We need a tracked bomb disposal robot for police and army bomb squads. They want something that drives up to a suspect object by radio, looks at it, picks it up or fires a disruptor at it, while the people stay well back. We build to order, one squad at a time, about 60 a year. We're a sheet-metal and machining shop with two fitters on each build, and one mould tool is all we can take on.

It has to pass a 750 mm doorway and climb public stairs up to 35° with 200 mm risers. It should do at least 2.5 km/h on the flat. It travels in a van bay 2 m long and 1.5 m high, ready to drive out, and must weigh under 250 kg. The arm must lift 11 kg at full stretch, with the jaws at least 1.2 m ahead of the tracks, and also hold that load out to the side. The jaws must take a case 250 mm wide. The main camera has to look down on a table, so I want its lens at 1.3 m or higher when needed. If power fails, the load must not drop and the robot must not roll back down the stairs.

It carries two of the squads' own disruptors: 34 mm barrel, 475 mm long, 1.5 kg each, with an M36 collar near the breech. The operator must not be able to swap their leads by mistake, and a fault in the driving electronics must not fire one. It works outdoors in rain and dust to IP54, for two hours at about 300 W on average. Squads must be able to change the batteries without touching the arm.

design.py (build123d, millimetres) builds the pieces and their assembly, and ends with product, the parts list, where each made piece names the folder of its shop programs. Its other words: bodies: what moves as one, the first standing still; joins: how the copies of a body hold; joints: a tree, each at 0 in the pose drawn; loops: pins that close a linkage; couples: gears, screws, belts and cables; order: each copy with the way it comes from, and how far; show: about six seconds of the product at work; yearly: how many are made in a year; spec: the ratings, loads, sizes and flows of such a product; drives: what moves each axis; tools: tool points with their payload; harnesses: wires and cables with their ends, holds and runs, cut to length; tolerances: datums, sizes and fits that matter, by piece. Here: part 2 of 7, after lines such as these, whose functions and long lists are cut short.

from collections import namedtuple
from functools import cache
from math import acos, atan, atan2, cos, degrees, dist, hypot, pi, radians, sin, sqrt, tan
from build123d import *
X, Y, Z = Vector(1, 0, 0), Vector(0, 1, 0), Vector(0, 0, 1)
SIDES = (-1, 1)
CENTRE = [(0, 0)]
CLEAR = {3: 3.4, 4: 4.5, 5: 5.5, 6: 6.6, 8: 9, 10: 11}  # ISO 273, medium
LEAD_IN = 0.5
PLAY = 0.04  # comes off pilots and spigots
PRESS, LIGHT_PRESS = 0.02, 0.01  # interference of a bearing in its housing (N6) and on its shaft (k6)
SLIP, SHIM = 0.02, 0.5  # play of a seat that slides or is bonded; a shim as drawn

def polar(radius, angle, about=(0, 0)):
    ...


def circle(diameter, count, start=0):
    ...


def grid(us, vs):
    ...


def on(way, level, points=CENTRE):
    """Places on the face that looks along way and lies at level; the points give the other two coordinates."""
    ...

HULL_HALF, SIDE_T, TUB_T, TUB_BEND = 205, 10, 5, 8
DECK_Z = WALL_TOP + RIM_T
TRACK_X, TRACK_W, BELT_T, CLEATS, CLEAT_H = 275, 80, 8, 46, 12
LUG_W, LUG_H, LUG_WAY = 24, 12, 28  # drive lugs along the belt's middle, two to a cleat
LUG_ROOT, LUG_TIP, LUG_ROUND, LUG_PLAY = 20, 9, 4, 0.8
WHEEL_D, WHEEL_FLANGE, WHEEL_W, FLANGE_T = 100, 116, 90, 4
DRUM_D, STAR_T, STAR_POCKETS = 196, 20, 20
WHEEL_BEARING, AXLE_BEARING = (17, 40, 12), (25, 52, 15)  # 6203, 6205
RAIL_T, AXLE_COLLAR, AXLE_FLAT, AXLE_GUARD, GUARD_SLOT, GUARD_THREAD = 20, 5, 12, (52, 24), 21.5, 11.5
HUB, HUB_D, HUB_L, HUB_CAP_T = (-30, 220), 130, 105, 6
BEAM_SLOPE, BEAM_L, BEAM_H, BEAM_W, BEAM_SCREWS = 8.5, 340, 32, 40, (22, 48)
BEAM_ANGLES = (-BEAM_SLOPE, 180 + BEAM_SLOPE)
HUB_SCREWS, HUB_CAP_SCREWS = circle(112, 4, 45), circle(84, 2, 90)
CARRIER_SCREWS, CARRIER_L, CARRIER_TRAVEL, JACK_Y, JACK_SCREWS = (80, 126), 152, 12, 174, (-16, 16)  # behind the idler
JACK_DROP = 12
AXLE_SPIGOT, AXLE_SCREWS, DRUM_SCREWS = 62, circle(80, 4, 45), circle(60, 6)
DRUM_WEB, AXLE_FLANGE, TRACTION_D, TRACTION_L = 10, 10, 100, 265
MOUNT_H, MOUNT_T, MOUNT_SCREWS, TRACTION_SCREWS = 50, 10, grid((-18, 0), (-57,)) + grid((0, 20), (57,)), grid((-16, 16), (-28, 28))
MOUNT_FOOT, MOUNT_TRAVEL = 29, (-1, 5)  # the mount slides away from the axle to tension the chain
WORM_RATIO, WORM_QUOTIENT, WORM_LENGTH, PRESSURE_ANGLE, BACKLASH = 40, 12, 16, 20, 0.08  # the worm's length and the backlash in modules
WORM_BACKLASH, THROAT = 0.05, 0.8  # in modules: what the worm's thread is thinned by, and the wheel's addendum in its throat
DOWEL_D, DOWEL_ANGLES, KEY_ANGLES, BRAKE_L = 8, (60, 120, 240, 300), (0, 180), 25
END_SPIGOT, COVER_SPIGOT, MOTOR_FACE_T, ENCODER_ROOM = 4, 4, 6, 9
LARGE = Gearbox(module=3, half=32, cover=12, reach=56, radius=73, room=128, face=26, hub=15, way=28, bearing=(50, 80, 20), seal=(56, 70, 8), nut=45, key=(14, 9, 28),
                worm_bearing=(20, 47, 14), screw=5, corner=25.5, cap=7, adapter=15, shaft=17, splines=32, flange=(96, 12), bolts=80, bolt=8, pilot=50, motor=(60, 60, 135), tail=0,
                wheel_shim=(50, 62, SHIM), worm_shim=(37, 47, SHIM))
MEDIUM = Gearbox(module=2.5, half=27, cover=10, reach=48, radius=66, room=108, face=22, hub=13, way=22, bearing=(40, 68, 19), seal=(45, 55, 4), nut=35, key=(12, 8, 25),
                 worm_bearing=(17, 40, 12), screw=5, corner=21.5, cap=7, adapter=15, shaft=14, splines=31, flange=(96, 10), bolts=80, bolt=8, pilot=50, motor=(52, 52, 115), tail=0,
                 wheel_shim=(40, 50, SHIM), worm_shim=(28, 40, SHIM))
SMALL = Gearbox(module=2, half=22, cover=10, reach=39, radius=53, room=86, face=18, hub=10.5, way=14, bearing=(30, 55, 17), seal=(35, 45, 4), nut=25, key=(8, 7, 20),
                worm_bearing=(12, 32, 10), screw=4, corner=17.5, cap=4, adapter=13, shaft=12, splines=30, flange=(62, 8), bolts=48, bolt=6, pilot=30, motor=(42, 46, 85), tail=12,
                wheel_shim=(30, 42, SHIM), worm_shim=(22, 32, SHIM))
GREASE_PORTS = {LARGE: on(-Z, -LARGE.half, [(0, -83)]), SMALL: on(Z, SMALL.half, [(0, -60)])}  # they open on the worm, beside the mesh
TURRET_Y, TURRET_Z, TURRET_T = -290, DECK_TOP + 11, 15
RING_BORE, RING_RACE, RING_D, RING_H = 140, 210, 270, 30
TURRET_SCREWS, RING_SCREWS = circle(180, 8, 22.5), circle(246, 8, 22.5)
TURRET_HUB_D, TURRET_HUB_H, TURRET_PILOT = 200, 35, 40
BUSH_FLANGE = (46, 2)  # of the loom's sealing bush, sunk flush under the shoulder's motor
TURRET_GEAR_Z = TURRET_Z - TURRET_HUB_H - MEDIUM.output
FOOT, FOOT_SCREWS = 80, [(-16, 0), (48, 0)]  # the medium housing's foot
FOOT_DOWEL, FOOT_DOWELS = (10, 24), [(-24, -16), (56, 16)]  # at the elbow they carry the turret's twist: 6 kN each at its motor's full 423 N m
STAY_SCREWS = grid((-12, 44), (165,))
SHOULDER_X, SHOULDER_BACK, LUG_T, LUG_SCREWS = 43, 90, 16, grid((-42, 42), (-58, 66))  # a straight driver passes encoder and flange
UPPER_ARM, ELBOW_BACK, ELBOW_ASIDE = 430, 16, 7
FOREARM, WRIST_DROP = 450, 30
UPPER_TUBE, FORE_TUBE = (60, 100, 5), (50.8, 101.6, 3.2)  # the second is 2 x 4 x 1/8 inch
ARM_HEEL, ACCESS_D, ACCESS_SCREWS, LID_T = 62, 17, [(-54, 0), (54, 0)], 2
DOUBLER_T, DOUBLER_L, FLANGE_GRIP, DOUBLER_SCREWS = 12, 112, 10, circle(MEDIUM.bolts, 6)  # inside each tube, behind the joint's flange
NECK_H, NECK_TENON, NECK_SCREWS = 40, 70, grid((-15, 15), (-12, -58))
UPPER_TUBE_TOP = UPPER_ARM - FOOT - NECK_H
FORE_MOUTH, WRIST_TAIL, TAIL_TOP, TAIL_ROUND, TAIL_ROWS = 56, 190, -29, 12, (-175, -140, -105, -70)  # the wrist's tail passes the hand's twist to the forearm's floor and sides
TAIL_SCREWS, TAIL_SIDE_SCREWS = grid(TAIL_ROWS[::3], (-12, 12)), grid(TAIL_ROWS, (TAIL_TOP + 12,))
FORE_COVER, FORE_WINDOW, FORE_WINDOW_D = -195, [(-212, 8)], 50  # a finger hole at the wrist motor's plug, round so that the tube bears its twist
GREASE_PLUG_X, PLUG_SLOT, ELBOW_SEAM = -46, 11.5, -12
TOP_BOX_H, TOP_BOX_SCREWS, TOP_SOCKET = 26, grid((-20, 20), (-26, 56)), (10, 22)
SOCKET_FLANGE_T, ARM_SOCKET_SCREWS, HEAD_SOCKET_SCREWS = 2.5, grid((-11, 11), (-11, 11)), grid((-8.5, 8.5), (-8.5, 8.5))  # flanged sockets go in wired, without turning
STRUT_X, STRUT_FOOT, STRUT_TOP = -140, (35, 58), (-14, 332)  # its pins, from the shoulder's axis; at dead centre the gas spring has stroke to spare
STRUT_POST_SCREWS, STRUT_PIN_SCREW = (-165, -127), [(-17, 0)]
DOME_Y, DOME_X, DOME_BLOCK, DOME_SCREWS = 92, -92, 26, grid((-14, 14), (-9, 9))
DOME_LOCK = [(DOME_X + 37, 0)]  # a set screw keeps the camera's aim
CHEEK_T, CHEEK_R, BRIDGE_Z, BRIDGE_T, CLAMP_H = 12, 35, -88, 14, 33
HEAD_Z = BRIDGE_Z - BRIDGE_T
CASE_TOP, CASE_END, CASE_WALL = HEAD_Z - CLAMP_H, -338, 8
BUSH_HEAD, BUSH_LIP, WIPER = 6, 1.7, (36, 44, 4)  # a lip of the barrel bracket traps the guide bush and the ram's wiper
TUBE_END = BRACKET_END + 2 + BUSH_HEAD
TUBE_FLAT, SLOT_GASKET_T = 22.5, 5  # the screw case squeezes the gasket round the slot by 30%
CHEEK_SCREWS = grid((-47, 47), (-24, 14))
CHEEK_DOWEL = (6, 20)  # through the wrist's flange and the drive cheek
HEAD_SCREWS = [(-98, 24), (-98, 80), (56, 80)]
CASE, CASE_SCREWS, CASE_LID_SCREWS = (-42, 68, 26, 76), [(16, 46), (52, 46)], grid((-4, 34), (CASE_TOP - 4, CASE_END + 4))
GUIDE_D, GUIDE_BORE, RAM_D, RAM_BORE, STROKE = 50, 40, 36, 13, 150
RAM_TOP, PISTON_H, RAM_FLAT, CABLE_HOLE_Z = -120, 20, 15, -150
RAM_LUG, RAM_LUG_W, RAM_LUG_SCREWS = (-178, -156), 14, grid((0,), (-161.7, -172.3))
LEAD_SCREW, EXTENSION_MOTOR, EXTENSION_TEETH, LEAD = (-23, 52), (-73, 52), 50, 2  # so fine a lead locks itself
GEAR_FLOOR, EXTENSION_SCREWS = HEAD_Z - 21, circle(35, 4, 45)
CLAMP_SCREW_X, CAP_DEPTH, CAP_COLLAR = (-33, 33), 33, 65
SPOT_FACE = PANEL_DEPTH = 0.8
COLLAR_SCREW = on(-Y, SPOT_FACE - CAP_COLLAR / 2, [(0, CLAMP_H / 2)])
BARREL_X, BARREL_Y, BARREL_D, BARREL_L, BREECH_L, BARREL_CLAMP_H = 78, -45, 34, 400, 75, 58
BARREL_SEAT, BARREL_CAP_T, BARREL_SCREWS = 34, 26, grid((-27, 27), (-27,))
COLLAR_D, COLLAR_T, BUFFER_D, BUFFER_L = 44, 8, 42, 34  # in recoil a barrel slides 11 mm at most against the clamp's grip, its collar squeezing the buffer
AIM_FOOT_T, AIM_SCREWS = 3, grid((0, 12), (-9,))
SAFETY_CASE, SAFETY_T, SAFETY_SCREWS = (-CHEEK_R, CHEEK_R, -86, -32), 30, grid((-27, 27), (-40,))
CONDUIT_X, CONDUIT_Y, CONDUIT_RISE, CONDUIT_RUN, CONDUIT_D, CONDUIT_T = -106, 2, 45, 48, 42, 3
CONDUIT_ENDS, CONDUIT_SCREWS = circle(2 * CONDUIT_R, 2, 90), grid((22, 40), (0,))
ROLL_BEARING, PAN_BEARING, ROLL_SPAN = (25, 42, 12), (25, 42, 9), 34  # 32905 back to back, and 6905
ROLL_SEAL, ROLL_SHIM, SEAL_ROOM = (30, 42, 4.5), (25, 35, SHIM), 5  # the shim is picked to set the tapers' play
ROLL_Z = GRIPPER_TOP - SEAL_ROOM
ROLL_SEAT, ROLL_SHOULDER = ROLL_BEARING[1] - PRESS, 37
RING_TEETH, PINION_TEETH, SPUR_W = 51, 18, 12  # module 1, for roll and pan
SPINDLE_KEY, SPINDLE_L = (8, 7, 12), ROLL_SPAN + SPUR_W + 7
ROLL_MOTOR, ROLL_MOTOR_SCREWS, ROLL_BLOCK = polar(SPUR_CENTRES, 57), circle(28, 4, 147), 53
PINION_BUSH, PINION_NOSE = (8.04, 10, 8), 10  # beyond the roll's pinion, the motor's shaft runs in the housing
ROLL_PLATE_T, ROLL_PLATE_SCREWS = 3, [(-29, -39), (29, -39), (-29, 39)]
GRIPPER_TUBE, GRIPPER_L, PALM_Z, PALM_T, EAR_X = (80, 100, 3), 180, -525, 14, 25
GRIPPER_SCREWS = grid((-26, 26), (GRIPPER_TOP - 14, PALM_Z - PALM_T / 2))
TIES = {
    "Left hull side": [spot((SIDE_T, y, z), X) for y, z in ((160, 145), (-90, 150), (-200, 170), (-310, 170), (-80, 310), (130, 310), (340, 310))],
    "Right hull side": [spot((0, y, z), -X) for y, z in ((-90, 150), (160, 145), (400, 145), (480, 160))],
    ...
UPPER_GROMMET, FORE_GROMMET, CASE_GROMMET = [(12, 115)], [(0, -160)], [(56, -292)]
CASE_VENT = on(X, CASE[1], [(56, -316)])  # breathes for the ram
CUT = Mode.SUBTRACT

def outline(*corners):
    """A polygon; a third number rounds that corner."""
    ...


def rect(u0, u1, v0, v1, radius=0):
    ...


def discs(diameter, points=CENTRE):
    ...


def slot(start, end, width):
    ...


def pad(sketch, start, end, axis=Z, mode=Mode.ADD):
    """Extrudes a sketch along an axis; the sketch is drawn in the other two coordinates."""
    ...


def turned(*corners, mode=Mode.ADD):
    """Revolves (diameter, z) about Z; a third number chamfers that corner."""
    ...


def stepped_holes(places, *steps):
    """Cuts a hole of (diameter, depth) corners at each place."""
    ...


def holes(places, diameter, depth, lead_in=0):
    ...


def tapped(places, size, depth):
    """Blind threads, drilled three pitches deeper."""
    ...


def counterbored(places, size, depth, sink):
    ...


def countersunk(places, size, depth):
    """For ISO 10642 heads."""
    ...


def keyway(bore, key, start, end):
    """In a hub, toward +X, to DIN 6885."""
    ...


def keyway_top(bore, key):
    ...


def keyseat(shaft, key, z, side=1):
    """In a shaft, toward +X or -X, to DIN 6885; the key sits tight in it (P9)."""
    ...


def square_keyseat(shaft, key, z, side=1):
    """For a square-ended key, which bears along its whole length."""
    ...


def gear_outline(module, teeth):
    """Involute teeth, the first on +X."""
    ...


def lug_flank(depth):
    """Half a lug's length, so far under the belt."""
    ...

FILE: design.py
def make_track_hub():
    """Hub and beams brace the wheel rail in its running position; they have no pivot or drive"""
    floor = HUB_L - BEAM_W
    with BuildPart() as piece:
        turned((94, 0), (HUB_D, 0, 1), (HUB_D, HUB_L, 1), (0, HUB_L), (0, floor - 24), (94, floor - 24))
        for angle in BEAM_ANGLES:
            pad(slot((0, 0), polar(HUB_D, angle), BEAM_H + 0.4), floor, HUB_L, mode=CUT)
        tapped(on(Z, floor, [polar(r, a) for a in BEAM_ANGLES for r in BEAM_SCREWS]) + on(-Z, 0, HUB_SCREWS), 8, 17)
        tapped(on(Z, HUB_L, HUB_CAP_SCREWS), 6, 12)
    return piece.part


def make_hub_cap():
    with BuildPart() as piece:
        pad(discs(HUB_D), 0, HUB_CAP_T)
        countersunk(on(Z, HUB_CAP_T, HUB_CAP_SCREWS), 6, HUB_CAP_T)
    return piece.part


def make_track_beam():
    with BuildPart() as piece:
        pad(rect(8, BEAM_L + 30, -BEAM_H / 2, BEAM_H / 2), -BEAM_W, 0)
        counterbored(on(Z, 0, grid(BEAM_SCREWS, (0,))), 8, BEAM_W, 20)
        counterbored(on(Z, 0, [(BEAM_L, 0)]), 10, BEAM_W, 22)
    return piece.part


def make_beam_post():
    length = HUB_L - BEAM_W - RAIL_T
    with BuildPart() as piece:
        turned((CLEAR[10], 0), (30, 0, 1), (30, length, 1), (CLEAR[10], length))
    return piece.part


def make_idler_carrier():
    """Its origin lies on the idler's axis; the slots take up 15 mm of belt either way."""
    with BuildPart() as piece:
        pad(outline((-22, 26, 4), (-22, -4, 2), (-16, -8, 6), (-16, -20, 6), (-22, -24, 2), (-22, -58, 4), (20, -58, 10), (50, -34, 20), (CARRIER_L, -34, 4), (CARRIER_L, 12, 4), (40, 12, 20), (20, 26, 10)), 0, RAIL_T, X)
        holes(on(X, RAIL_T), 16, RAIL_T)
        for y in CARRIER_SCREWS:
            pad(slot((y - CARRIER_TRAVEL, -JACK_DROP), (y + CARRIER_TRAVEL, -JACK_DROP), CLEAR[10]), 0, RAIL_T, X, CUT)
    return piece.part


def make_jack_block():
    with BuildPart() as piece:
        pad(rect(-8, 8, -25, 25, 2), 0, RAIL_T)
        holes(on(X, 8, [(0, RAIL_T / 2)]), 8, 16)
        counterbored(on(Z, RAIL_T, grid((0,), JACK_SCREWS)), 6, RAIL_T, 9)
    return piece.part


def make_axle_housing():
    seat = AXLE_BEARING[1] - PRESS
    with BuildPart() as piece:
        turned((seat, -SIDE_T, LEAD_IN), (AXLE_SPIGOT, -SIDE_T, 1), (AXLE_SPIGOT, 0), (98, 0, LEAD_IN), (98, 10, 1), (64, 10), (64, 36, 1), (seat, 36, 1),
               (seat, 14), (46, 14), (46, 5), (seat, 5))
        holes(on(Z, 10, AXLE_SCREWS), CLEAR[8], 10)
    return piece.part


AXLE_KEY, AXLE_KEY_Z, AXLE_END = (8, 7, 25), -27, -41
DRUM_FACE = TRACK_X - HULL_HALF - STAR_T / 2 - DRUM_WEB


def make_drive_axle():
    journal, end = AXLE_BEARING[0] + LIGHT_PRESS, DRUM_FACE + 2 * DRUM_WEB + STAR_T
    with BuildPart() as piece:
        turned((0, AXLE_END), (journal, AXLE_END, 1), (journal, 29), (32, 29, 1), (32, DRUM_FACE - AXLE_FLANGE), (78, DRUM_FACE - AXLE_FLANGE, 1), (78, DRUM_FACE, LEAD_IN),
               (30 - PLAY, DRUM_FACE), (30 - PLAY, end, 1), (0, end))
        holes(on(Z, DRUM_FACE, DRUM_SCREWS), 8, AXLE_FLANGE)
        tapped(on(-Z, AXLE_END), 8, 18)
        keyseat(AXLE_BEARING[0], AXLE_KEY, AXLE_KEY_Z)
    return piece.part


def make_drive_drum():
    """Its origin lies in the belt's middle."""
    face, tread, edge = STAR_T / 2, LUG_WAY / 2, WHEEL_W / 2
    with BuildPart() as piece:
        turned((30, face, LEAD_IN), (90, face), (90, tread), (DRUM_D, tread, 1), (DRUM_D, edge - FLANGE_T), (DRUM_D + 12, edge - FLANGE_T), (DRUM_D + 12, edge, 1),
               (DRUM_D - 14, edge, 1), (DRUM_D - 14, face + DRUM_WEB), (30, face + DRUM_WEB, LEAD_IN))
        holes(on(-Z, face, DRUM_SCREWS), CLEAR[8], DRUM_WEB)
        holes(on(-Z, tread, circle(136, 6, 30)), 25, DRUM_WEB)
    return piece.part


def make_drive_star():
    """Its gaps have the lugs' form, so that four lugs bear on their flanks: 0.6 MPa of shear at their roots under the peak pull."""
    flank = [(DRUM_D / 2 - depth, lug_flank(depth) + LUG_PLAY, radius) for depth, radius in ((0.6, 2.5), (LUG_H + 1, LUG_ROUND + 0.5))]
    gap = [(x, -y, radius) for x, y, radius in flank] + flank[::-1]
    angles = [360 * k / STAR_POCKETS for k in range(STAR_POCKETS)]
    with BuildPart() as piece:
        pad(outline(*[(*polar(y, a + 90, polar(x, a)), radius) for a in angles for x, y, radius in gap]), -STAR_T / 2, STAR_T / 2)
        holes(on(Z, STAR_T / 2), 30.3, STAR_T)
        holes(on(Z, STAR_T / 2, DRUM_SCREWS), CLEAR[8], STAR_T)
        holes(on(Z, STAR_T / 2, circle(108, 6, 30)), 24, STAR_T)
    return piece.part


def make_motor_mount():
    """A bridge over the small sprocket; its slotted feet stand on Z = 0. One corner is cut back, to pass the floor's weld over the whole travel."""
    with BuildPart() as piece:
        pad(outline((-32, -65, 4), (8, -65, 10), (30, -36, 10), (30, 65, 10), (-32, 65, 4)), -MOUNT_H, 0)
        pad(rect(-40, 40, -40, 40), MOUNT_T - MOUNT_H, 0, mode=CUT)
        for s in SIDES:
            pad(rect(-40, 40, 45.5 * s, 70 * s), -MOUNT_H, -MOUNT_FOOT, mode=CUT)
        for x, y in MOUNT_SCREWS:
            pad(slot(*((x - travel, y) for travel in MOUNT_TRAVEL), CLEAR[8]), -MOUNT_FOOT, 0, mode=CUT)
        holes(on(-Z, -MOUNT_H), 40, MOUNT_T, LEAD_IN)
        countersunk(on(Z, MOUNT_T - MOUNT_H, TRACTION_SCREWS), 6, MOUNT_T)
    return piece.part


# ---- Worm gearboxes
def worm_case(g):
    """Adds the worm box to a housing's body, and cuts what all sizes share."""
    pad(rect(-g.reach, g.reach, -g.centres - g.half, 0), -g.half, g.half)
    for s in SIDES:
        pad(rect(s * g.reach, s * 200, -200, g.half - g.centres + 1), -g.half, g.half, mode=CUT)
        holes(on(Z * s, s * g.half), g.room, g.half, LEAD_IN)
        holes(on(X * s, s * g.reach, [(-g.centres, 0)]), g.worm_bearing[1], g.reach, LEAD_IN * (s > 0 or g is not SMALL))
        tapped(on(Z * s, s * g.half, g.cover_screws), g.screw, 2 * g.screw + 1)
        tapped(on(X * s, s * g.reach, [(u - g.centres, v) for u, v in g.end_screws]), g.screw, 7 if g is SMALL else 10)
    if g in GREASE_PORTS:
        holes(GREASE_PORTS[g], 6, g.half)


def make_large_housing():
    g, foot = LARGE, -LARGE.centres - LARGE.half
    with BuildPart() as piece:
        pad(discs(2 * g.radius), -g.half, g.half)
        worm_case(g)
        pad(rect(-g.reach, g.reach, foot, foot + LUG_T), g.half, LUG_SCREWS[1][1] + 10)
        pad(rect(-g.reach, g.reach, foot, foot + LUG_T), LUG_SCREWS[0][1] - 10, -g.half)
        holes(on(-Y, foot, LUG_SCREWS), CLEAR[10], LUG_T)
    return piece.part


@cache
def make_medium_housing():
    g = MEDIUM
    with BuildPart() as piece:
        pad(outline((-FOOT, -60), (g.radius, -60), (g.radius, g.radius, 3), (-FOOT, g.radius)), -g.half, g.half)
        worm_case(g)
        tapped(on(-X, -FOOT, FOOT_SCREWS), 10, 18)
        holes(on(-X, -FOOT, FOOT_DOWELS), FOOT_DOWEL[0] + PLAY, FOOT_DOWEL[1] / 2 + 1, LEAD_IN)
        tapped(on(X, g.radius, [(y, z) for z, y in TOP_BOX_SCREWS]), 4, 9)
        tapped(on(Y, g.radius, [(GREASE_PLUG_X, 0)]), 12, 13)
        holes(on(Y, g.radius, [(GREASE_PLUG_X, 0)]), 7, 50)
    return piece.part


def make_small_housing():
    """Its tail lies on the forearm's floor, and is milled to the inside of each lot of tube as measured."""
    g, floor, land = SMALL, FORE_TUBE[1] / 2 - FORE_TUBE[2] - WRIST_DROP, FORE_TUBE[0] / 2 - FORE_TUBE[2] - 0.05
    tail = lambda start: outline((-WRIST_TAIL, TAIL_TOP, TAIL_ROUND), (start, TAIL_TOP), (start, floor), (-WRIST_TAIL, floor, 2))
    with BuildPart() as piece:
        with BuildSketch(Plane.XY.offset(-g.half)) as side:
            Circle(g.radius)
            add(tail(0))
            fillet(side.vertices().sort_by_distance((-50, floor, 0))[0], 6.5)
        extrude(amount=2 * g.half)
        pad(tail(-FORE_MOUTH), -land, land)
        pad(discs(2 * g.radius - 10, [polar(9, 25)]), -7, 7)  # a rib over the wheel
        worm_case(g)
        tapped(on(Y, floor, TAIL_SCREWS), 6, 15)
        for s in SIDES:
            tapped(on(Z * s, s * land, TAIL_SIDE_SCREWS), 8, 15)
    return piece.part


@cache
def make_gearbox_cover(g):
    seat, boss, spigot = g.bearing[1] - PRESS, g.bearing[1] + 14, g.room - 2 * PLAY
    with BuildPart() as piece:
        turned((seat, g.hub + 1, LEAD_IN), (boss, g.hub + 1, 1), (boss, g.half - COVER_SPIGOT), (spigot, g.half - COVER_SPIGOT, LEAD_IN), (spigot, g.half), (2 * g.radius, g.half),
               (2 * g.radius, g.side - g.screw, LEAD_IN), (g.room - 2, g.side - g.screw), (g.room - 2, g.side, 1), (g.seal[1], g.side, LEAD_IN), (g.seal[1], g.seat), (seat, g.seat))
        holes(on(Z, g.side, g.cover_screws), CLEAR[g.screw], g.cover)
        tapped(on(Z, g.side, g.head_screws), 3, 5)
    return piece.part


@cache
def make_output_shaft(g):
    journal, land, (flange, _), pilot = g.bearing[0] + LIGHT_PRESS, g.seal[0], g.flange, g.pilot - PLAY
    step, end = 1 - g.seat, -g.side - ENCODER_ROOM
    with BuildPart() as piece:
        turned((g.way, end, 1), (g.nut, end, 1), (g.nut, step - 3), (g.nut - 2.4, step - 3), (g.nut - 2.4, step), (journal, step, LEAD_IN), (journal, g.seat), (land, g.seat, LEAD_IN),
               (land, g.side + 1), (flange, g.side + 1, LEAD_IN), (flange, g.output, LEAD_IN), (pilot, g.output), (pilot, g.output + 3, LEAD_IN), (g.way, g.output + 3, 1))
        holes(on(Z, g.output, g.flange_screws), g.bolt, g.flange[1])
        holes(on(Z, g.output, g.flange_dowels), (CHEEK_DOWEL[0] if g is SMALL else DOWEL_D) - LIGHT_PRESS, g.flange[1])
        for s in SIDES:
            square_keyseat(g.bearing[0], g.key, 0, s)
    return piece.part


@cache
def make_ring_nut(g):
    """Clamps the inner rings, the wheel and the shim that is picked to set the bearings' play; the rear seal and the magnet ring sit on it."""
    length = g.nut_length
    with BuildPart() as piece:
        turned((g.nut, 0), (g.seal[0], 0, LEAD_IN), (g.seal[0], length, LEAD_IN), (g.nut, length))
        pad(rect(-g.radius, g.radius, -2.5, 2.5), length - 2, length, mode=CUT)
    return piece.part


def gear_blank(module, teeth, face, bore, hub, start, end):
    """A disc about Z = 0, with a hub from start to end."""
    tip = round(module * (teeth + 2), 2)
    with BuildPart() as piece:
        below = [(hub, start), (hub, -face / 2)] if start < -face / 2 else []
        above = [(hub, face / 2), (hub, end)] if end > face / 2 else []
        turned((bore, start, LEAD_IN), *below, (tip, -face / 2), (tip, face / 2), *above, (bore, end, LEAD_IN))
    return piece.part


def hobbed_flank(g, radius, z, flank):
    """The angle from a gap's middle to the flank that a hob of the worm's shape leaves at that radius and height."""
    lead, angles = pi * g.axial_module, []
    for swing in (radians(k / 4) for k in range(-120, 121)):
        along, toward = radius * sin(swing), g.centres - radius * cos(swing)
        height = hypot(toward, z) - g.worm_d / 2
        if height < 1.26 * g.module:
            edge = flank * (lead / 4 - height * tan(radians(PRESSURE_ANGLE))) + lead * atan2(z, toward) / (2 * pi)
            angles.append(flank * degrees(swing + (edge - along) / (g.axial_module * WORM_RATIO / 2)))
    return flank * max(angles)


def tooth_gap(g, z):
    root, rim = g.centres - sqrt((g.worm_d / 2 + 1.25 * g.module) ** 2 - z ** 2), g.room / 2
    radii = [root + (rim - root) * share for share in (0, 0.08, 0.2, 0.45, 0.7, 1)]
    rise, fall = ([(*polar(r, hobbed_flank(g, r, z, flank)), z) for r in radii] for flank in SIDES)
    return Wire([Edge.make_spline(rise), Edge.make_line(rise[-1], fall[-1]), Edge.make_spline(fall[::-1]), Edge.make_line(fall[0], rise[0])])


@cache
def make_worm_wheel(g):
    """A gear maker's wheel, plunge-hobbed so that throat and flanks wrap the worm: 560 MPa at most at rated torque, of the 660 that DIN 3996 gives its bronze."""
    bore = g.bearing[0]
    gap = Solid.make_loft([tooth_gap(g, (g.face + 1) * k / 6) for k in range(-3, 4)])
    with BuildPart() as piece:
        pad(discs(g.room - 1), -g.face / 2, g.face / 2)
        Torus(g.centres, g.worm_d / 2 - THROAT * g.module, mode=CUT)
        with PolarLocations(0, WORM_RATIO, 180 / WORM_RATIO):
            add(gap, mode=CUT)
        pad(discs(bore + 10), SHIM - g.hub, g.hub)
        holes(on(Z, g.hub) + on(-Z, SHIM - g.hub), bore, g.hub, LEAD_IN)
        top = keyway_top(bore, g.key)
        pad(rect(-top, top, -g.key[0] / 2, g.key[0] / 2), -g.hub, g.hub, mode=CUT)  # two keyways to DIN 6885
    return piece.part


def serration_corners(g, play=0):
    """To DIN 5481: 15 x 17, 12 x 14 and 10 x 12."""
    return [polar((g.shaft - play) / 2 - depth, 360 * (k + share) / g.splines) for k in range(g.splines) for depth, share in ((0, -0.08), (0, 0.08), (1, 0.42), (1, 0.58))]


def serration(g, play=0):
    return outline(*serration_corners(g, play))


def worm_blank(g):
    (bore, _, width), end = g.worm_bearing, g.reach - END_SPIGOT
    journal, tip, neck, half = bore + LIGHT_PRESS, g.worm_d + 2 * g.module, bore + 5, g.module * WORM_LENGTH / 2
    with BuildPart() as piece:
        turned((0, -end), (journal, -end, *[LEAD_IN] * (bore > g.shaft)), (journal, width - end), (neck, width - end), (neck, -half), (tip, -half, g.module), (tip, half, g.module), (neck, half),
               (neck, end - width), (journal, end - width), (journal, end, LEAD_IN), (0, end))
        pad(Rot(Z=-90) * serration(g, 2 * PLAY), -end - g.grip, -end)
    return piece.part


def worm_groove(g):
    """Root diameter, the groove's width there, and its lead."""
    return g.worm_d - 2.5 * g.module, pi * g.axial_module / 2 + g.module * (WORM_BACKLASH - 2.5 * tan(radians(PRESSURE_ANGLE))), pi * g.axial_module


@cache
def make_worm(g):
    """One start, right-handed. The gear maker case-hardens it, grinds flanks and journals, and runs it in with its wheel."""
    (root, width, lead), depth = worm_groove(g), 2.5 * g.module
    mouth, first = width / 2 + depth * tan(radians(PRESSURE_ANGLE)), -3 * lead
    section = Plane.XZ * outline((root / 2, -width / 2), (root / 2 + depth, -mouth), (root / 2 + depth, mouth), (root / 2, width / 2))
    turn = sweep(section, Helix(lead, lead, root / 2), is_frenet=True)
    with BuildPart() as piece:
        add(worm_blank(g), rotation=(0, 0, 90))
        for k in range(6):
            add(Pos(Z=first + k * lead) * turn, mode=CUT, clean=False)
    return piece.part


@cache
def make_coupling(g, pilot=0):
    """A serrated sleeve over the ends of worm and motor shaft, which bear 90 MPa of shear at peak torque."""
    outside, length = g.worm_bearing[0] + 6, 2 * g.grip + 0.5
    with BuildPart() as piece:
        turned((0, 0), (outside, 0, LEAD_IN), (outside, length, LEAD_IN), (0, length))
        pad(discs(pilot) if pilot else serration(g), 0, length, mode=CUT)
        holes(on(Z, length) + on(-Z, 0), g.shaft - 3, 2, 1)
    return piece.part


def end_plate(g, thickness, spigot=END_SPIGOT):
    pad(rect(-g.half, g.half, -g.half, g.half, 4), 0, thickness)
    turned((0, 0), (0, -spigot), (g.worm_bearing[1] - PLAY, -spigot, LEAD_IN / 2), (g.worm_bearing[1] - PLAY, 0))
    holes(on(Z, thickness, g.end_screws), CLEAR[g.screw], thickness)


@cache
def make_worm_cap(g):
    with BuildPart() as piece:
        end_plate(g, g.cap, END_SPIGOT - SHIM)
        holes(on(-Z, SHIM - END_SPIGOT), g.worm_bearing[1] - 6, 2)
    return piece.part


@cache
def make_motor_adapter(g):
    with BuildPart() as piece:
        end_plate(g, g.adapter)
        holes(on(Z, g.adapter), g.worm_bearing[1] - 6, g.adapter + END_SPIGOT, LEAD_IN)
    return piece.part


def make_grease_plug():
    with BuildPart() as piece:
        turned((0, -12), (12, -12, 1.2), (12, -3.5), (9.4, -3.5), (9.4, 0), (46, 0, LEAD_IN), (46, 14, 6), (0, 14))
        pad(rect(-30, 30, -1.75, 1.75), PLUG_SLOT, 14, mode=CUT)
    return piece.part


# ---- Turret
def make_turret_hub():
    step = DECK_Z - TURRET_Z
    with BuildPart() as piece:
        turned((28, 5.5, 2), (TURRET_PILOT - PLAY, 5.5, 1), (TURRET_PILOT - PLAY, 0), (TURRET_HUB_D, 0, 1), (TURRET_HUB_D, step, 1), (RING_BORE - PLAY, step), (RING_BORE - PLAY, -TURRET_HUB_H, 1),
               (MEDIUM.pilot, -TURRET_HUB_H, LEAD_IN), (MEDIUM.pilot, 4 - TURRET_HUB_H), (28, 4 - TURRET_HUB_H))
        holes(on(Z, 0, TURRET_SCREWS), CLEAR[8], -step)
        counterbored(on(Z, 0, circle(MEDIUM.bolts, 6)), 8, TURRET_HUB_H, 19)
    return piece.part


def make_turret_plate():
    back = SHOULDER_BACK + 60
    with BuildPart() as piece:
        pad(outline((112, back, 10), (-184, back, 20), (-184, 96, 20), (-112, 30, 40), (-112, -112, 111), (112, -112, 111)), 0, TURRET_T)
        holes(on(Z, TURRET_T), BUSH_FLANGE[0] + 0.5, BUSH_FLANGE[1])
        holes(on(Z, TURRET_T), TURRET_PILOT, TURRET_T)
        counterbored(on(Z, TURRET_T, TURRET_SCREWS), 8, TURRET_T, 8.5)
        holes(on(Z, TURRET_T, [(SHOULDER_X - x, SHOULDER_BACK + y) for y, x in LUG_SCREWS]), 10, TURRET_T)
        countersunk(on(-Z, 0, grid(STRUT_POST_SCREWS, (SHOULDER_BACK + STRUT_FOOT[0],))), 10, TURRET_T)
        tapped(TIES["Turret plate"], 4, 6)
    return piece.part


def make_turret_stay():
    """Holds the turret's gearbox against turning; drawn about the gearbox's middle."""
    top = DECK_Z - TURRET_GEAR_Z
    with BuildPart() as piece:
        pad(outline((FOOT, -20, 2), (FOOT + 14, -20, 2), (FOOT + 14, 19, 10.5), (180, 19, 10), (180, top), (150, top), (150, 28, 10.5), (FOOT, 28, 2)), -30, 62, X)
        holes(on(-Y, FOOT, FOOT_SCREWS), CLEAR[10], 14)
        tapped(on(Z, top, STAY_SCREWS), 8, 15)
    return piece.part


def make_strut_post():
    """Its origin lies on the gas spring's lower pin."""
    foot = -STRUT_FOOT[1] - LARGE.centres - LARGE.half
    with BuildPart() as piece:
        pad(outline((-40, foot), (28, foot), (28, foot + 28, 6), (-22, foot + 62, 20), (-38, -48, 16), (24, -24, 4), (24, 16, 2), (7, 16), (7, -18, 4.5), (-7, -18, 4.5), (-7, 16),
                    (-60, 16, 4), (-72, -4, 10)), -16, 16, Y)
        tapped(on(-Z, foot, [(x - STRUT_X, 0) for x in STRUT_POST_SCREWS]), 10, 23)
        holes(on(X, 24), 10, 50)
        holes(on(-X, -72), 12, 46)
        holes(on(-Y, -16, STRUT_PIN_SCREW), 5, 16)
    return piece.part


STRUT_STUD = SHOULDER_X - LARGE.output - UPPER_TUBE[0] - STRUT_X  # from the neck's face to the eye's middle


def make_strut_stud():
    near, far = STRUT_STUD - 6.2, STRUT_STUD + 6.2
    with BuildPart() as piece:
        turned((0, -17), (12, -17, 1.2), (12, -3.5), (9.4, -3.5), (9.4, 0), (28, 0, LEAD_IN), (28, near, 5), (9.95, near), (9.95, far), (9.6, far), (9.6, far + 1.1), (9.95, far + 1.1),
               (9.95, far + 4, LEAD_IN), (0, far + 4))  # groove to DIN 471
        for s in SIDES:
            pad(rect(AXLE_FLAT * s, 15 * s, -10, 10), 30, 46, mode=CUT)
    return piece.part


# ---- Upper arm and forearm, each about the axis of its own joint
def box_tube(section, start, end, axis=Z):
    width, depth, wall = section
    pad(rect(-width / 2, width / 2, -depth / 2, depth / 2, 2), start, end, axis)
    pad(rect(wall - width / 2, width / 2 - wall, wall - depth / 2, depth / 2 - wall), start, end, axis, CUT)


GROMMET_HOLE = 24


def make_upper_arm():
    half, wall = UPPER_TUBE[0] / 2, UPPER_TUBE[2]
    bolts = circle(LARGE.bolts, 6, 30)
    with BuildPart() as piece:
        box_tube(UPPER_TUBE, -ARM_HEEL, UPPER_TUBE_TOP)
        holes(on(X, half), LARGE.pilot, wall, LEAD_IN)
        holes(on(X, half, bolts), CLEAR[8], wall)
        holes(on(X, half, LARGE.flange_dowels), DOWEL_D + SLIP, wall)
        holes(on(-X, -half, bolts), ACCESS_D, wall)
        holes(on(-X, -half, [(y, z) for z, y in ACCESS_SCREWS]), 3, wall)
        holes(TIES["Upper arm"], 4, wall)
        for s in SIDES:
            holes(on(X * s, s * half, [(y, UPPER_TUBE_TOP + z) for y, z in NECK_SCREWS]), CLEAR[8], wall)
        holes(on(-X, -UPPER_TUBE[0] / 2, UPPER_GROMMET), GROMMET_HOLE, wall)
    return piece.part


def make_doubler(tube, channel=False):
    """Bonded in, it spreads the flange's screws to the tube's corners; as a channel it fills the tube and bears on all four walls. X lies along the tube."""
    width, depth, wall = tube
    half, height, room = depth / 2 - wall - 0.2, width - 2 * wall - 0.3 if channel else DOUBLER_T, 42
    with BuildPart() as piece:
        pad(rect(-DOUBLER_L / 2, DOUBLER_L / 2, -half, half), 0, height)
        if channel:
            pad(rect(-DOUBLER_L, DOUBLER_L, -room, room), DOUBLER_T, height, mode=CUT)
        holes(on(Z, DOUBLER_T), 48, DOUBLER_T, 1)
        counterbored(on(Z, DOUBLER_T, DOUBLER_SCREWS), 8, DOUBLER_T, DOUBLER_T + wall - FLANGE_GRIP)
    return piece.part


def make_access_cover():
    with BuildPart() as piece:
        pad(rect(-61, 61, -46, 46, 28), 0, LID_T)
        holes(on(Z, LID_T, ACCESS_SCREWS), CLEAR[3], LID_T)
    return piece.part


NECK_DOWELS = [(ELBOW_ASIDE + v, ELBOW_BACK - u) for u, v in FOOT_DOWELS]


def make_elbow_neck():
    """Its tenon stands in the upper arm's top end, and is milled to the inside of each lot of tube as measured. A long key reaches the foot's screws through the arm's heel."""
    x, y = UPPER_TUBE[0] / 2 - UPPER_TUBE[2] - 0.05, UPPER_TUBE[1] / 2 - UPPER_TUBE[2] - 0.2
    with BuildPart() as piece:
        pad(rect(ELBOW_ASIDE - MEDIUM.side, ELBOW_ASIDE + MEDIUM.side, -UPPER_TUBE[1] / 2, UPPER_TUBE[1] / 2, 2), 0, NECK_H)
        pad(rect(-x, x, -y, y, 3), -NECK_TENON, 0)
        pad(rect(4, 36, 6, NECK_H - 6, 4.5), -UPPER_TUBE[1] / 2, PANEL_DEPTH - UPPER_TUBE[1] / 2, Y, CUT)
        counterbored(on(-Z, -NECK_TENON, [(ELBOW_ASIDE, ELBOW_BACK - u) for u, _ in FOOT_SCREWS]), 10, NECK_TENON + NECK_H, NECK_TENON + NECK_H - 14)
        holes(on(Z, NECK_H, NECK_DOWELS), FOOT_DOWEL[0] - PRESS, FOOT_DOWEL[1] / 2, LEAD_IN)
        for s in SIDES:
            tapped(on(X * s, s * x, NECK_SCREWS), 8, 17)
        tapped(on(-X, -UPPER_TUBE[0] / 2, [(STRUT_TOP[0], STRUT_TOP[1] - UPPER_TUBE_TOP)]), 12, 19)
    return piece.part


def make_connector_box():
    """Stands on the elbow's housing; +Y is forward."""
    with BuildPart() as piece:
        pad(rect(-MEDIUM.side, MEDIUM.side, -36, MEDIUM.radius, 3), 0, TOP_BOX_H)
        pad(rect(-24, 24, -19, 49, 6), 0, TOP_BOX_H - 4, mode=CUT)
        counterbored(on(Z, TOP_BOX_H, TOP_BOX_SCREWS), 4, TOP_BOX_H, 13)
        holes(on(Z, TOP_BOX_H, [TOP_SOCKET]), 20.2, 4)
        holes(on(Z, TOP_BOX_H, [(TOP_SOCKET[0] + u, TOP_SOCKET[1] + v) for u, v in ARM_SOCKET_SCREWS]), 3, 4)
        holes(on(-Y, -36, [(0, 12)]), 16, 17)
    return piece.part


def make_elbow_guard():
    """Bonded over the joint between housing and connector box."""
    with BuildPart() as piece:
        pad(rect(-MEDIUM.side, MEDIUM.side, ELBOW_SEAM, MEDIUM.radius + TOP_BOX_H, 3), -LID_T, 0, Y)
    return piece.part


FORE_SIDE_SCREWS = [place for s in SIDES for place in on(X * s, s * FORE_TUBE[0] / 2, [(-FOREARM - u, -WRIST_DROP - v) for u, v in TAIL_SIDE_SCREWS])]


def make_forearm():
    half, top, wall = FORE_TUBE[0] / 2, FORE_TUBE[1] / 2, FORE_TUBE[2]
    with BuildPart() as piece:
        box_tube(FORE_TUBE, FORE_MOUTH - FOREARM, ARM_HEEL, Y)
        holes(on(-X, -half), MEDIUM.pilot, wall, LEAD_IN)
        holes(on(-X, -half, circle(MEDIUM.bolts, 6)), CLEAR[8], wall)
        holes(on(-X, -half, [(y, z) for z, y in MEDIUM.flange_dowels]), DOWEL_D + SLIP, wall)
        holes(on(X, half, circle(MEDIUM.bolts, 6)), ACCESS_D, wall)
        holes(on(X, half, FORE_WINDOW), FORE_WINDOW_D, wall)
        holes(on(X, half, ACCESS_SCREWS + [(FORE_COVER + y, z) for y, z in ACCESS_SCREWS]), 3, wall)
        holes(TIES["Forearm"], 4, wall)
        holes(on(-Z, -top, [(x, -FOREARM - y) for y, x in TAIL_SCREWS]), CLEAR[6], wall)
        holes(FORE_SIDE_SCREWS, CLEAR[8], wall)
        holes(on(Z, top, [(x, y + DOME_Y - FOREARM) for x, y in DOME_SCREWS]), 3, wall)
        holes(on(Z, top, FORE_GROMMET), GROMMET_HOLE, wall)
    return piece.part


def make_dome_bracket():
    """Lies across the forearm's top, and holds the arm camera at its left."""
    with BuildPart() as piece:
        pad(outline((50, 0), (50, DOME_BLOCK, 2), (-19, DOME_BLOCK, 2), (-26, DOME_BLOCK - 7, 5), (-33, DOME_BLOCK, 2), (DOME_X + 31, DOME_BLOCK, 2), (DOME_X + 31, -16, 2), (-32, -16, 2), (-32, 0, 4.5)), -16, 16, Y)
        counterbored(on(Z, DOME_BLOCK, DOME_SCREWS), 3, DOME_BLOCK, 9.5)
        tapped(on(-X, DOME_X + 31, [(0, 0)]), 10, 14)
        holes(on(-Y, -16, DOME_LOCK), 4, 16)
        tapped(TIES["Dome bracket"], 4, 6)
    return piece.part


# ---- Hand. Its pieces are drawn about the wrist's axis or about the face they hang from.
def cheek():
    pad(outline((-CHEEK_R, BRIDGE_Z), (CHEEK_R, BRIDGE_Z), (CHEEK_R, CHEEK_R, CHEEK_R - 1), (-CHEEK_R, CHEEK_R, CHEEK_R - 1)), 0, CHEEK_T, X)
    tapped(on(-Z, BRIDGE_Z, [(CHEEK_T / 2, y) for _, y in CHEEK_SCREWS[:2]]), 6, 16)


def make_drive_cheek():
    with BuildPart() as piece:
        cheek()
        holes(on(-X, 0), SMALL.pilot, CHEEK_T, LEAD_IN)
        holes(on(-X, 0, SMALL.flange_dowels), CHEEK_DOWEL[0] + SLIP, CHEEK_T, LEAD_IN)
        counterbored(on(X, CHEEK_T, SMALL.flange_screws), 6, CHEEK_T, 3.5)
        holes(on(X, CHEEK_T, SAFETY_SCREWS), 4, CHEEK_T)
    return piece.part


def make_idle_cheek():
    with BuildPart() as piece:
        cheek()
        holes(on(X, CHEEK_T), SMALL.seal[0] + PLAY, CHEEK_T, LEAD_IN)
    return piece.part


def make_wrist_bridge():
    with BuildPart() as piece:
        pad(outline((-53, -CHEEK_R, 2), (53, -CHEEK_R, 2), (53, 0, 8), (68, 20, 6), (68, 88, 6), (CONDUIT_X, 88, 6), (CONDUIT_X, 16, 6), (-53, 16, 8)), -BRIDGE_T, 0)
        holes(on(Z, 0, CHEEK_SCREWS), CLEAR[6], BRIDGE_T)
        counterbored(on(Z, 0, HEAD_SCREWS), 6, BRIDGE_T, 6)
    return piece.part


def make_extension_head():
    """Saddle for the guide tube, and case of the extension's gears."""
    floor, motor = GEAR_FLOOR - HEAD_Z, [(EXTENSION_MOTOR[0] + u, EXTENSION_MOTOR[1] + v) for u, v in EXTENSION_SCREWS]
    with BuildPart() as piece:
        pad(outline((68, 0.5, 2), (68, 88, 6), (CONDUIT_X, 88, 6), (CONDUIT_X, -12, 4), (-58, -12, 4), (-58, 0.5, 6.5)), -CLAMP_H, 0)
        holes(on(Z, 0), GUIDE_D, CLAMP_H)
        holes(on(Z, 0, [LEAD_SCREW, EXTENSION_MOTOR]), EXTENSION_TEETH + 5, -floor)
        holes(on(-Z, -CLAMP_H, [LEAD_SCREW]), 12, CLAMP_H, LEAD_IN)
        holes(on(-Z, -CLAMP_H, [EXTENSION_MOTOR]), 22, CLAMP_H, LEAD_IN)
        counterbored(on(Z, floor, motor), 4, CLAMP_H, 6)
        counterbored(on(-Z, -CLAMP_H, CHEEK_SCREWS[1::2]), 6, CLAMP_H, 21)
        counterbored(on(Z, 0, CASE_SCREWS), 6, CLAMP_H, 20.5)
        tapped(on(Z, 0, HEAD_SCREWS) + on(-Y, 0.5, grid(CLAMP_SCREW_X, (-CLAMP_H / 2,))), 6, 14)
        tapped(on(-Z, -CLAMP_H, [(CONDUIT_X + u, CONDUIT_Y) for u, _ in CONDUIT_SCREWS]), 5, 11)
        tapped(TIES["Extension head"], 4, 4)
    return piece.part


def tube_cap():
    pad(outline((-41, -0.5), (41, -0.5), (41, -CAP_DEPTH, 2), (-41, -CAP_DEPTH, 2)), -CLAMP_H, 0)


def make_upper_clamp():
    with BuildPart() as piece:
        tube_cap()
        pad(rect(-14, 14, -CLAMP_H, 0), -40, -30, Y)
        holes(on(Z, 0), GUIDE_D, CLAMP_H)
        holes(on(-Y, -40, [(0, -9)]), 8, 20)
        tapped(TIES["Upper clamp"], 4, 5)
        counterbored(on(-Y, -CAP_DEPTH, grid(CLAMP_SCREW_X, (-CLAMP_H / 2,))), 6, CAP_DEPTH, 20)
    return piece.part


def make_lower_clamp():
    with BuildPart() as piece:
        tube_cap()
        pad(discs(CAP_COLLAR), 0, CLAMP_H)
        pad(rect(-44, 44, -0.5, 44), 0, CLAMP_H, mode=CUT)
        holes(on(Z, CLAMP_H), GUIDE_D, 2 * CLAMP_H)
        stepped_holes(within(COLLAR_SCREW, Pos(Z=SPOT_FACE)), (12, 0), (12, SPOT_FACE), (6, SPOT_FACE), (6, 10))
        counterbored(on(-Y, -CAP_DEPTH, grid(CLAMP_SCREW_X, (-CLAMP_H / 2,))), 6, CAP_DEPTH, 20)
    return piece.part


def lug_slot(width, overrun=4):
    return rect(-width / 2, width / 2, RAM_LUG[0] - STROKE - overrun, CABLE_HOLE_Z + 6, 3.5)


def make_guide_tube():
    with BuildPart() as piece:
        turned((GUIDE_BORE, TUBE_END), (GUIDE_D, TUBE_END), (GUIDE_D, HEAD_Z), (GUIDE_BORE, HEAD_Z))
        pad(lug_slot(RAM_LUG_W), 0, GUIDE_D, Y, CUT)
        pad(rect(-GUIDE_D, GUIDE_D, CASE_END, CASE_TOP), TUBE_FLAT, GUIDE_D, Y, CUT)
    return piece.part


def make_slot_gasket():
    """Closed-cell EPDM, self-adhesive: it makes one sealed room of guide tube and screw case."""
    with BuildPart() as piece:
        pad(rect(-13, 13, CASE_END + 0.3, CASE_TOP - 0.3, 2) - lug_slot(RAM_LUG_W + 2, 1.5), -SLOT_GASKET_T, 0, Y)
    return piece.part


def make_guide_bush():
    with BuildPart() as piece:
        turned((RAM_D + 0.3, WIPER[2] - BUSH_HEAD), (WIPER[1], WIPER[2] - BUSH_HEAD), (WIPER[1], -BUSH_HEAD, LEAD_IN), (GUIDE_D - 1, -BUSH_HEAD), (GUIDE_D - 1, 0),
               (GUIDE_BORE + 0.08, 0), (GUIDE_BORE + 0.08, 28, LEAD_IN), (RAM_D + 0.3, 28, LEAD_IN))
    return piece.part


def make_guide_ring():
    with BuildPart() as piece:
        turned((30, -PISTON_H, LEAD_IN), (GUIDE_BORE - 0.3, -PISTON_H, 1), (GUIDE_BORE - 0.3, -0.2, 1), (30, -0.2))
    return piece.part


GEAR_SEAT = ROLL_SPAN + 2 + SPUR_W / 2  # the ring gear's middle, from the spindle's shoulder


def spindle_nose(land=1):
    """Journal of two bearings and the ring gear, with a groove to DIN 471."""
    journal, groove = ROLL_BEARING[0] + LIGHT_PRESS, GEAR_SEAT + SPUR_W / 2
    return (30, -land), (30, 0), (journal, 0), (journal, groove), (23.9, groove), (23.9, groove + 1.3), (journal, groove + 1.3), (journal, SPINDLE_L, LEAD_IN), (RAM_BORE, SPINDLE_L)

def make_extension_ram():
    """Its Z runs down the hand from the roll's shoulder, and X points back. The guide ring snaps over the bead at its top."""
    top = ROLL_Z - RAM_TOP
    with BuildPart() as piece:
        turned((RAM_BORE, top - 3), (31, top - 3, 1), (31, top), (30, top), (30, top + PISTON_H), (RAM_D, top + PISTON_H), (RAM_D, -1 - SEAL_ROOM, 1), *spindle_nose(1 + SEAL_ROOM))
        square_keyseat(ROLL_BEARING[0], SPINDLE_KEY, GEAR_SEAT - 1)
        pad(rect(RAM_FLAT, RAM_D, -RAM_D, RAM_D), ROLL_Z - RAM_LUG[1] - 0.1, ROLL_Z - RAM_LUG[0] + 0.1, mode=CUT)
        holes(on(X, RAM_FLAT, [(0, ROLL_Z - z) for _, z in RAM_LUG_SCREWS]), 5, RAM_FLAT)
        holes(on(X, RAM_D / 2, [(0, ROLL_Z - CABLE_HOLE_Z - 1)]), 11, RAM_D / 2)
    return piece.part


def make_ram_lug():
    half = RAM_LUG_W / 2 - 0.1
    with BuildPart() as piece:
        pad(outline((half, RAM_FLAT), (half, 66, 2), (-36, 66, 10), (-36, 38, 10), (-half, 38, 4.5), (-half, RAM_FLAT)), *RAM_LUG)
        holes(on(Z, RAM_LUG[1], [LEAD_SCREW]), 20, RAM_LUG[1] - RAM_LUG[0])
        counterbored(on(Y, 66, RAM_LUG_SCREWS), 5, 66, 8)
    return piece.part


def make_screw_case():
    left, right, front, back = CASE
    with BuildPart() as piece:
        pad(rect(left, right, CASE_END, CASE_TOP), front, back, Y)
        pad(rect(left + 4, right - 4, CASE_END + CASE_WALL, CASE_TOP - CASE_WALL, 5.5), front + 3, back, Y, CUT)
        pad(lug_slot(RAM_LUG_W + 2, 1.5), front, back, Y, CUT)
        holes(on(Z, CASE_TOP, CASE_SCREWS) + on(-Z, CASE_END, CASE_SCREWS), 6, CASE_WALL)
        holes(on(Z, CASE_TOP, [LEAD_SCREW]), 19, CASE_WALL)
        holes(on(-Z, CASE_END, [LEAD_SCREW]), 12, CASE_WALL)
        holes(on(X, right, CASE_GROMMET), GROMMET_HOLE, 4)
        holes(CASE_VENT, 6, 4)
        pad(rect(right - 25, right - 5, CASE_TOP - 52, CASE_TOP - 14, 4.5), front, front + PANEL_DEPTH, Y, CUT)
        holes(TIES["Screw case"], 4, 4)
        tapped(on(Y, back, CASE_LID_SCREWS), 4, 10)
    return piece.part


def make_screw_case_lid():
    with BuildPart() as piece:
        pad(rect(*CASE[:2], CASE_END + 0.3, CASE_TOP - 0.3, 2), 0, LID_T, Y)
        holes(on(Y, LID_T, CASE_LID_SCREWS), CLEAR[4], LID_T)
    return piece.part


Spur = namedtuple("Spur", "teeth bore key hub")  # module 1
EXTENSION_GEAR, RING_GEAR, PINION = Spur(EXTENSION_TEETH, 10, (3, 3, 12), 18), Spur(RING_TEETH, ROLL_BEARING[0], SPINDLE_KEY, 31), Spur(PINION_TEETH, 8, (2, 2, 12), 13)


def spur_blank(gear, allowance):
    return gear_blank(1, gear.teeth, SPUR_W, gear.bore - allowance, gear.hub, -SPUR_W / 2 - 2, SPUR_W / 2)


@cache
def make_spur_gear(gear):
    with BuildPart() as piece:
        pad(gear_outline(1, gear.teeth), -SPUR_W / 2, SPUR_W / 2)
        pad(discs(gear.hub), -SPUR_W / 2 - 2, 0)
        holes(on(Z, SPUR_W / 2) + on(-Z, -SPUR_W / 2 - 2), gear.bore, SPUR_W, LEAD_IN)
        keyway(gear.bore, gear.key, -SPUR_W, SPUR_W)
    return piece.part


def barrel_seats(points=CENTRE):
    room = COLLAR_T + BUFFER_L
    stepped_holes(on(-Z, -BARREL_CLAMP_H, points), (COLLAR_D, 0), (COLLAR_D, room), (BARREL_D, room), (BARREL_D, BARREL_CLAMP_H))


def make_barrel_bracket():
    front, back = BARREL_Y - BARREL_SEAT, BARREL_Y + BARREL_SEAT
    with BuildPart() as piece:
        pad(outline((BARREL_X - 0.5, front), (BARREL_X - 0.5, 66, 10), (-46, 66, 6), (-62, 20, 10), (CONDUIT_X, 20, 4), (CONDUIT_X, back + 4, 2), (0.5 - BARREL_X, back + 4, 6.5), (0.5 - BARREL_X, front),
                    (-52, front, 4), (-52, 0.5, 6.5), (52, 0.5, 6.5), (52, front, 4)), -BARREL_CLAMP_H, 0)
        pad(rect(-200, 200, back, 200) + discs(132), -BARREL_CLAMP_H, -CLAMP_H, mode=CUT)  # room for the gripper to roll
        holes(on(Z, 0), GUIDE_D, CLAMP_H - BUSH_LIP)
        holes(on(Z, 0), GUIDE_BORE + 2, CLAMP_H)
        barrel_seats(grid((-BARREL_X, BARREL_X), (BARREL_Y,)))
        holes(on(Z, 0, CHEEK_SCREWS[1::2]), 11, CLAMP_H)  # for the driver of the rear bridge screws
        tapped(on(-X, CONDUIT_X, AIM_SCREWS), 4, 9)
        counterbored(on(-Z, -CLAMP_H, CASE_SCREWS), 6, CLAMP_H, 20.5)
        tapped(on(-Y, 0.5, grid(CLAMP_SCREW_X, (-CLAMP_H / 2,))), 6, 14)
        tapped(on(Z, 0, [(CONDUIT_X + u, CONDUIT_Y) for u, _ in CONDUIT_SCREWS]), 5, 11)
        for s in SIDES:
            tapped(on(X * s, s * (BARREL_X - 0.5), [(BARREL_Y + y, z) for y, z in BARREL_SCREWS]), 6, 13)
    return piece.part


def make_barrel_clamp():
    with BuildPart() as piece:
        pad(outline((0.5, -BARREL_SEAT), (BARREL_CAP_T, -BARREL_SEAT, 1), (BARREL_CAP_T, BARREL_SEAT, 1), (0.5, BARREL_SEAT)), -BARREL_CLAMP_H, 0)
        barrel_seats()
        counterbored(on(X, BARREL_CAP_T, BARREL_SCREWS), 6, BARREL_CAP_T, 12)
    return piece.part


def tube_plug():
    """Milled to the inside of each lot of tube as measured."""
    x, y = GRIPPER_TUBE[0] / 2 - GRIPPER_TUBE[2] - 0.05, GRIPPER_TUBE[1] / 2 - GRIPPER_TUBE[2] - 0.2
    return x, rect(-x, x, -y, y, 3)


def make_roll_housing():
    x, plug = tube_plug()
    with BuildPart() as piece:
        pad(plug, -ROLL_BLOCK, SEAL_ROOM)
        pad(discs(RING_TEETH + 5) + discs(PINION_TEETH + 6, [ROLL_MOTOR]), -ROLL_BLOCK, -ROLL_SPAN, mode=CUT)
        holes(on(Z, 0), ROLL_SHOULDER, ROLL_SPAN)
        holes(on(Z, SEAL_ROOM), ROLL_SEAT, SEAL_ROOM + ROLL_BEARING[2], LEAD_IN)
        holes(on(-Z, -ROLL_SPAN), ROLL_SEAT, SHIM + ROLL_BEARING[2], LEAD_IN)
        holes(on(-Z, -ROLL_SPAN, [ROLL_MOTOR]), PINION_BUSH[1], PINION_NOSE, LEAD_IN)
        tapped(on(-Z, -ROLL_BLOCK, ROLL_PLATE_SCREWS), 4, 9)
        for s in SIDES:
            tapped(on(X * s, s * x, [(y, z - ROLL_Z) for y, z in GRIPPER_SCREWS[::2]]), 6, 11)
    return piece.part
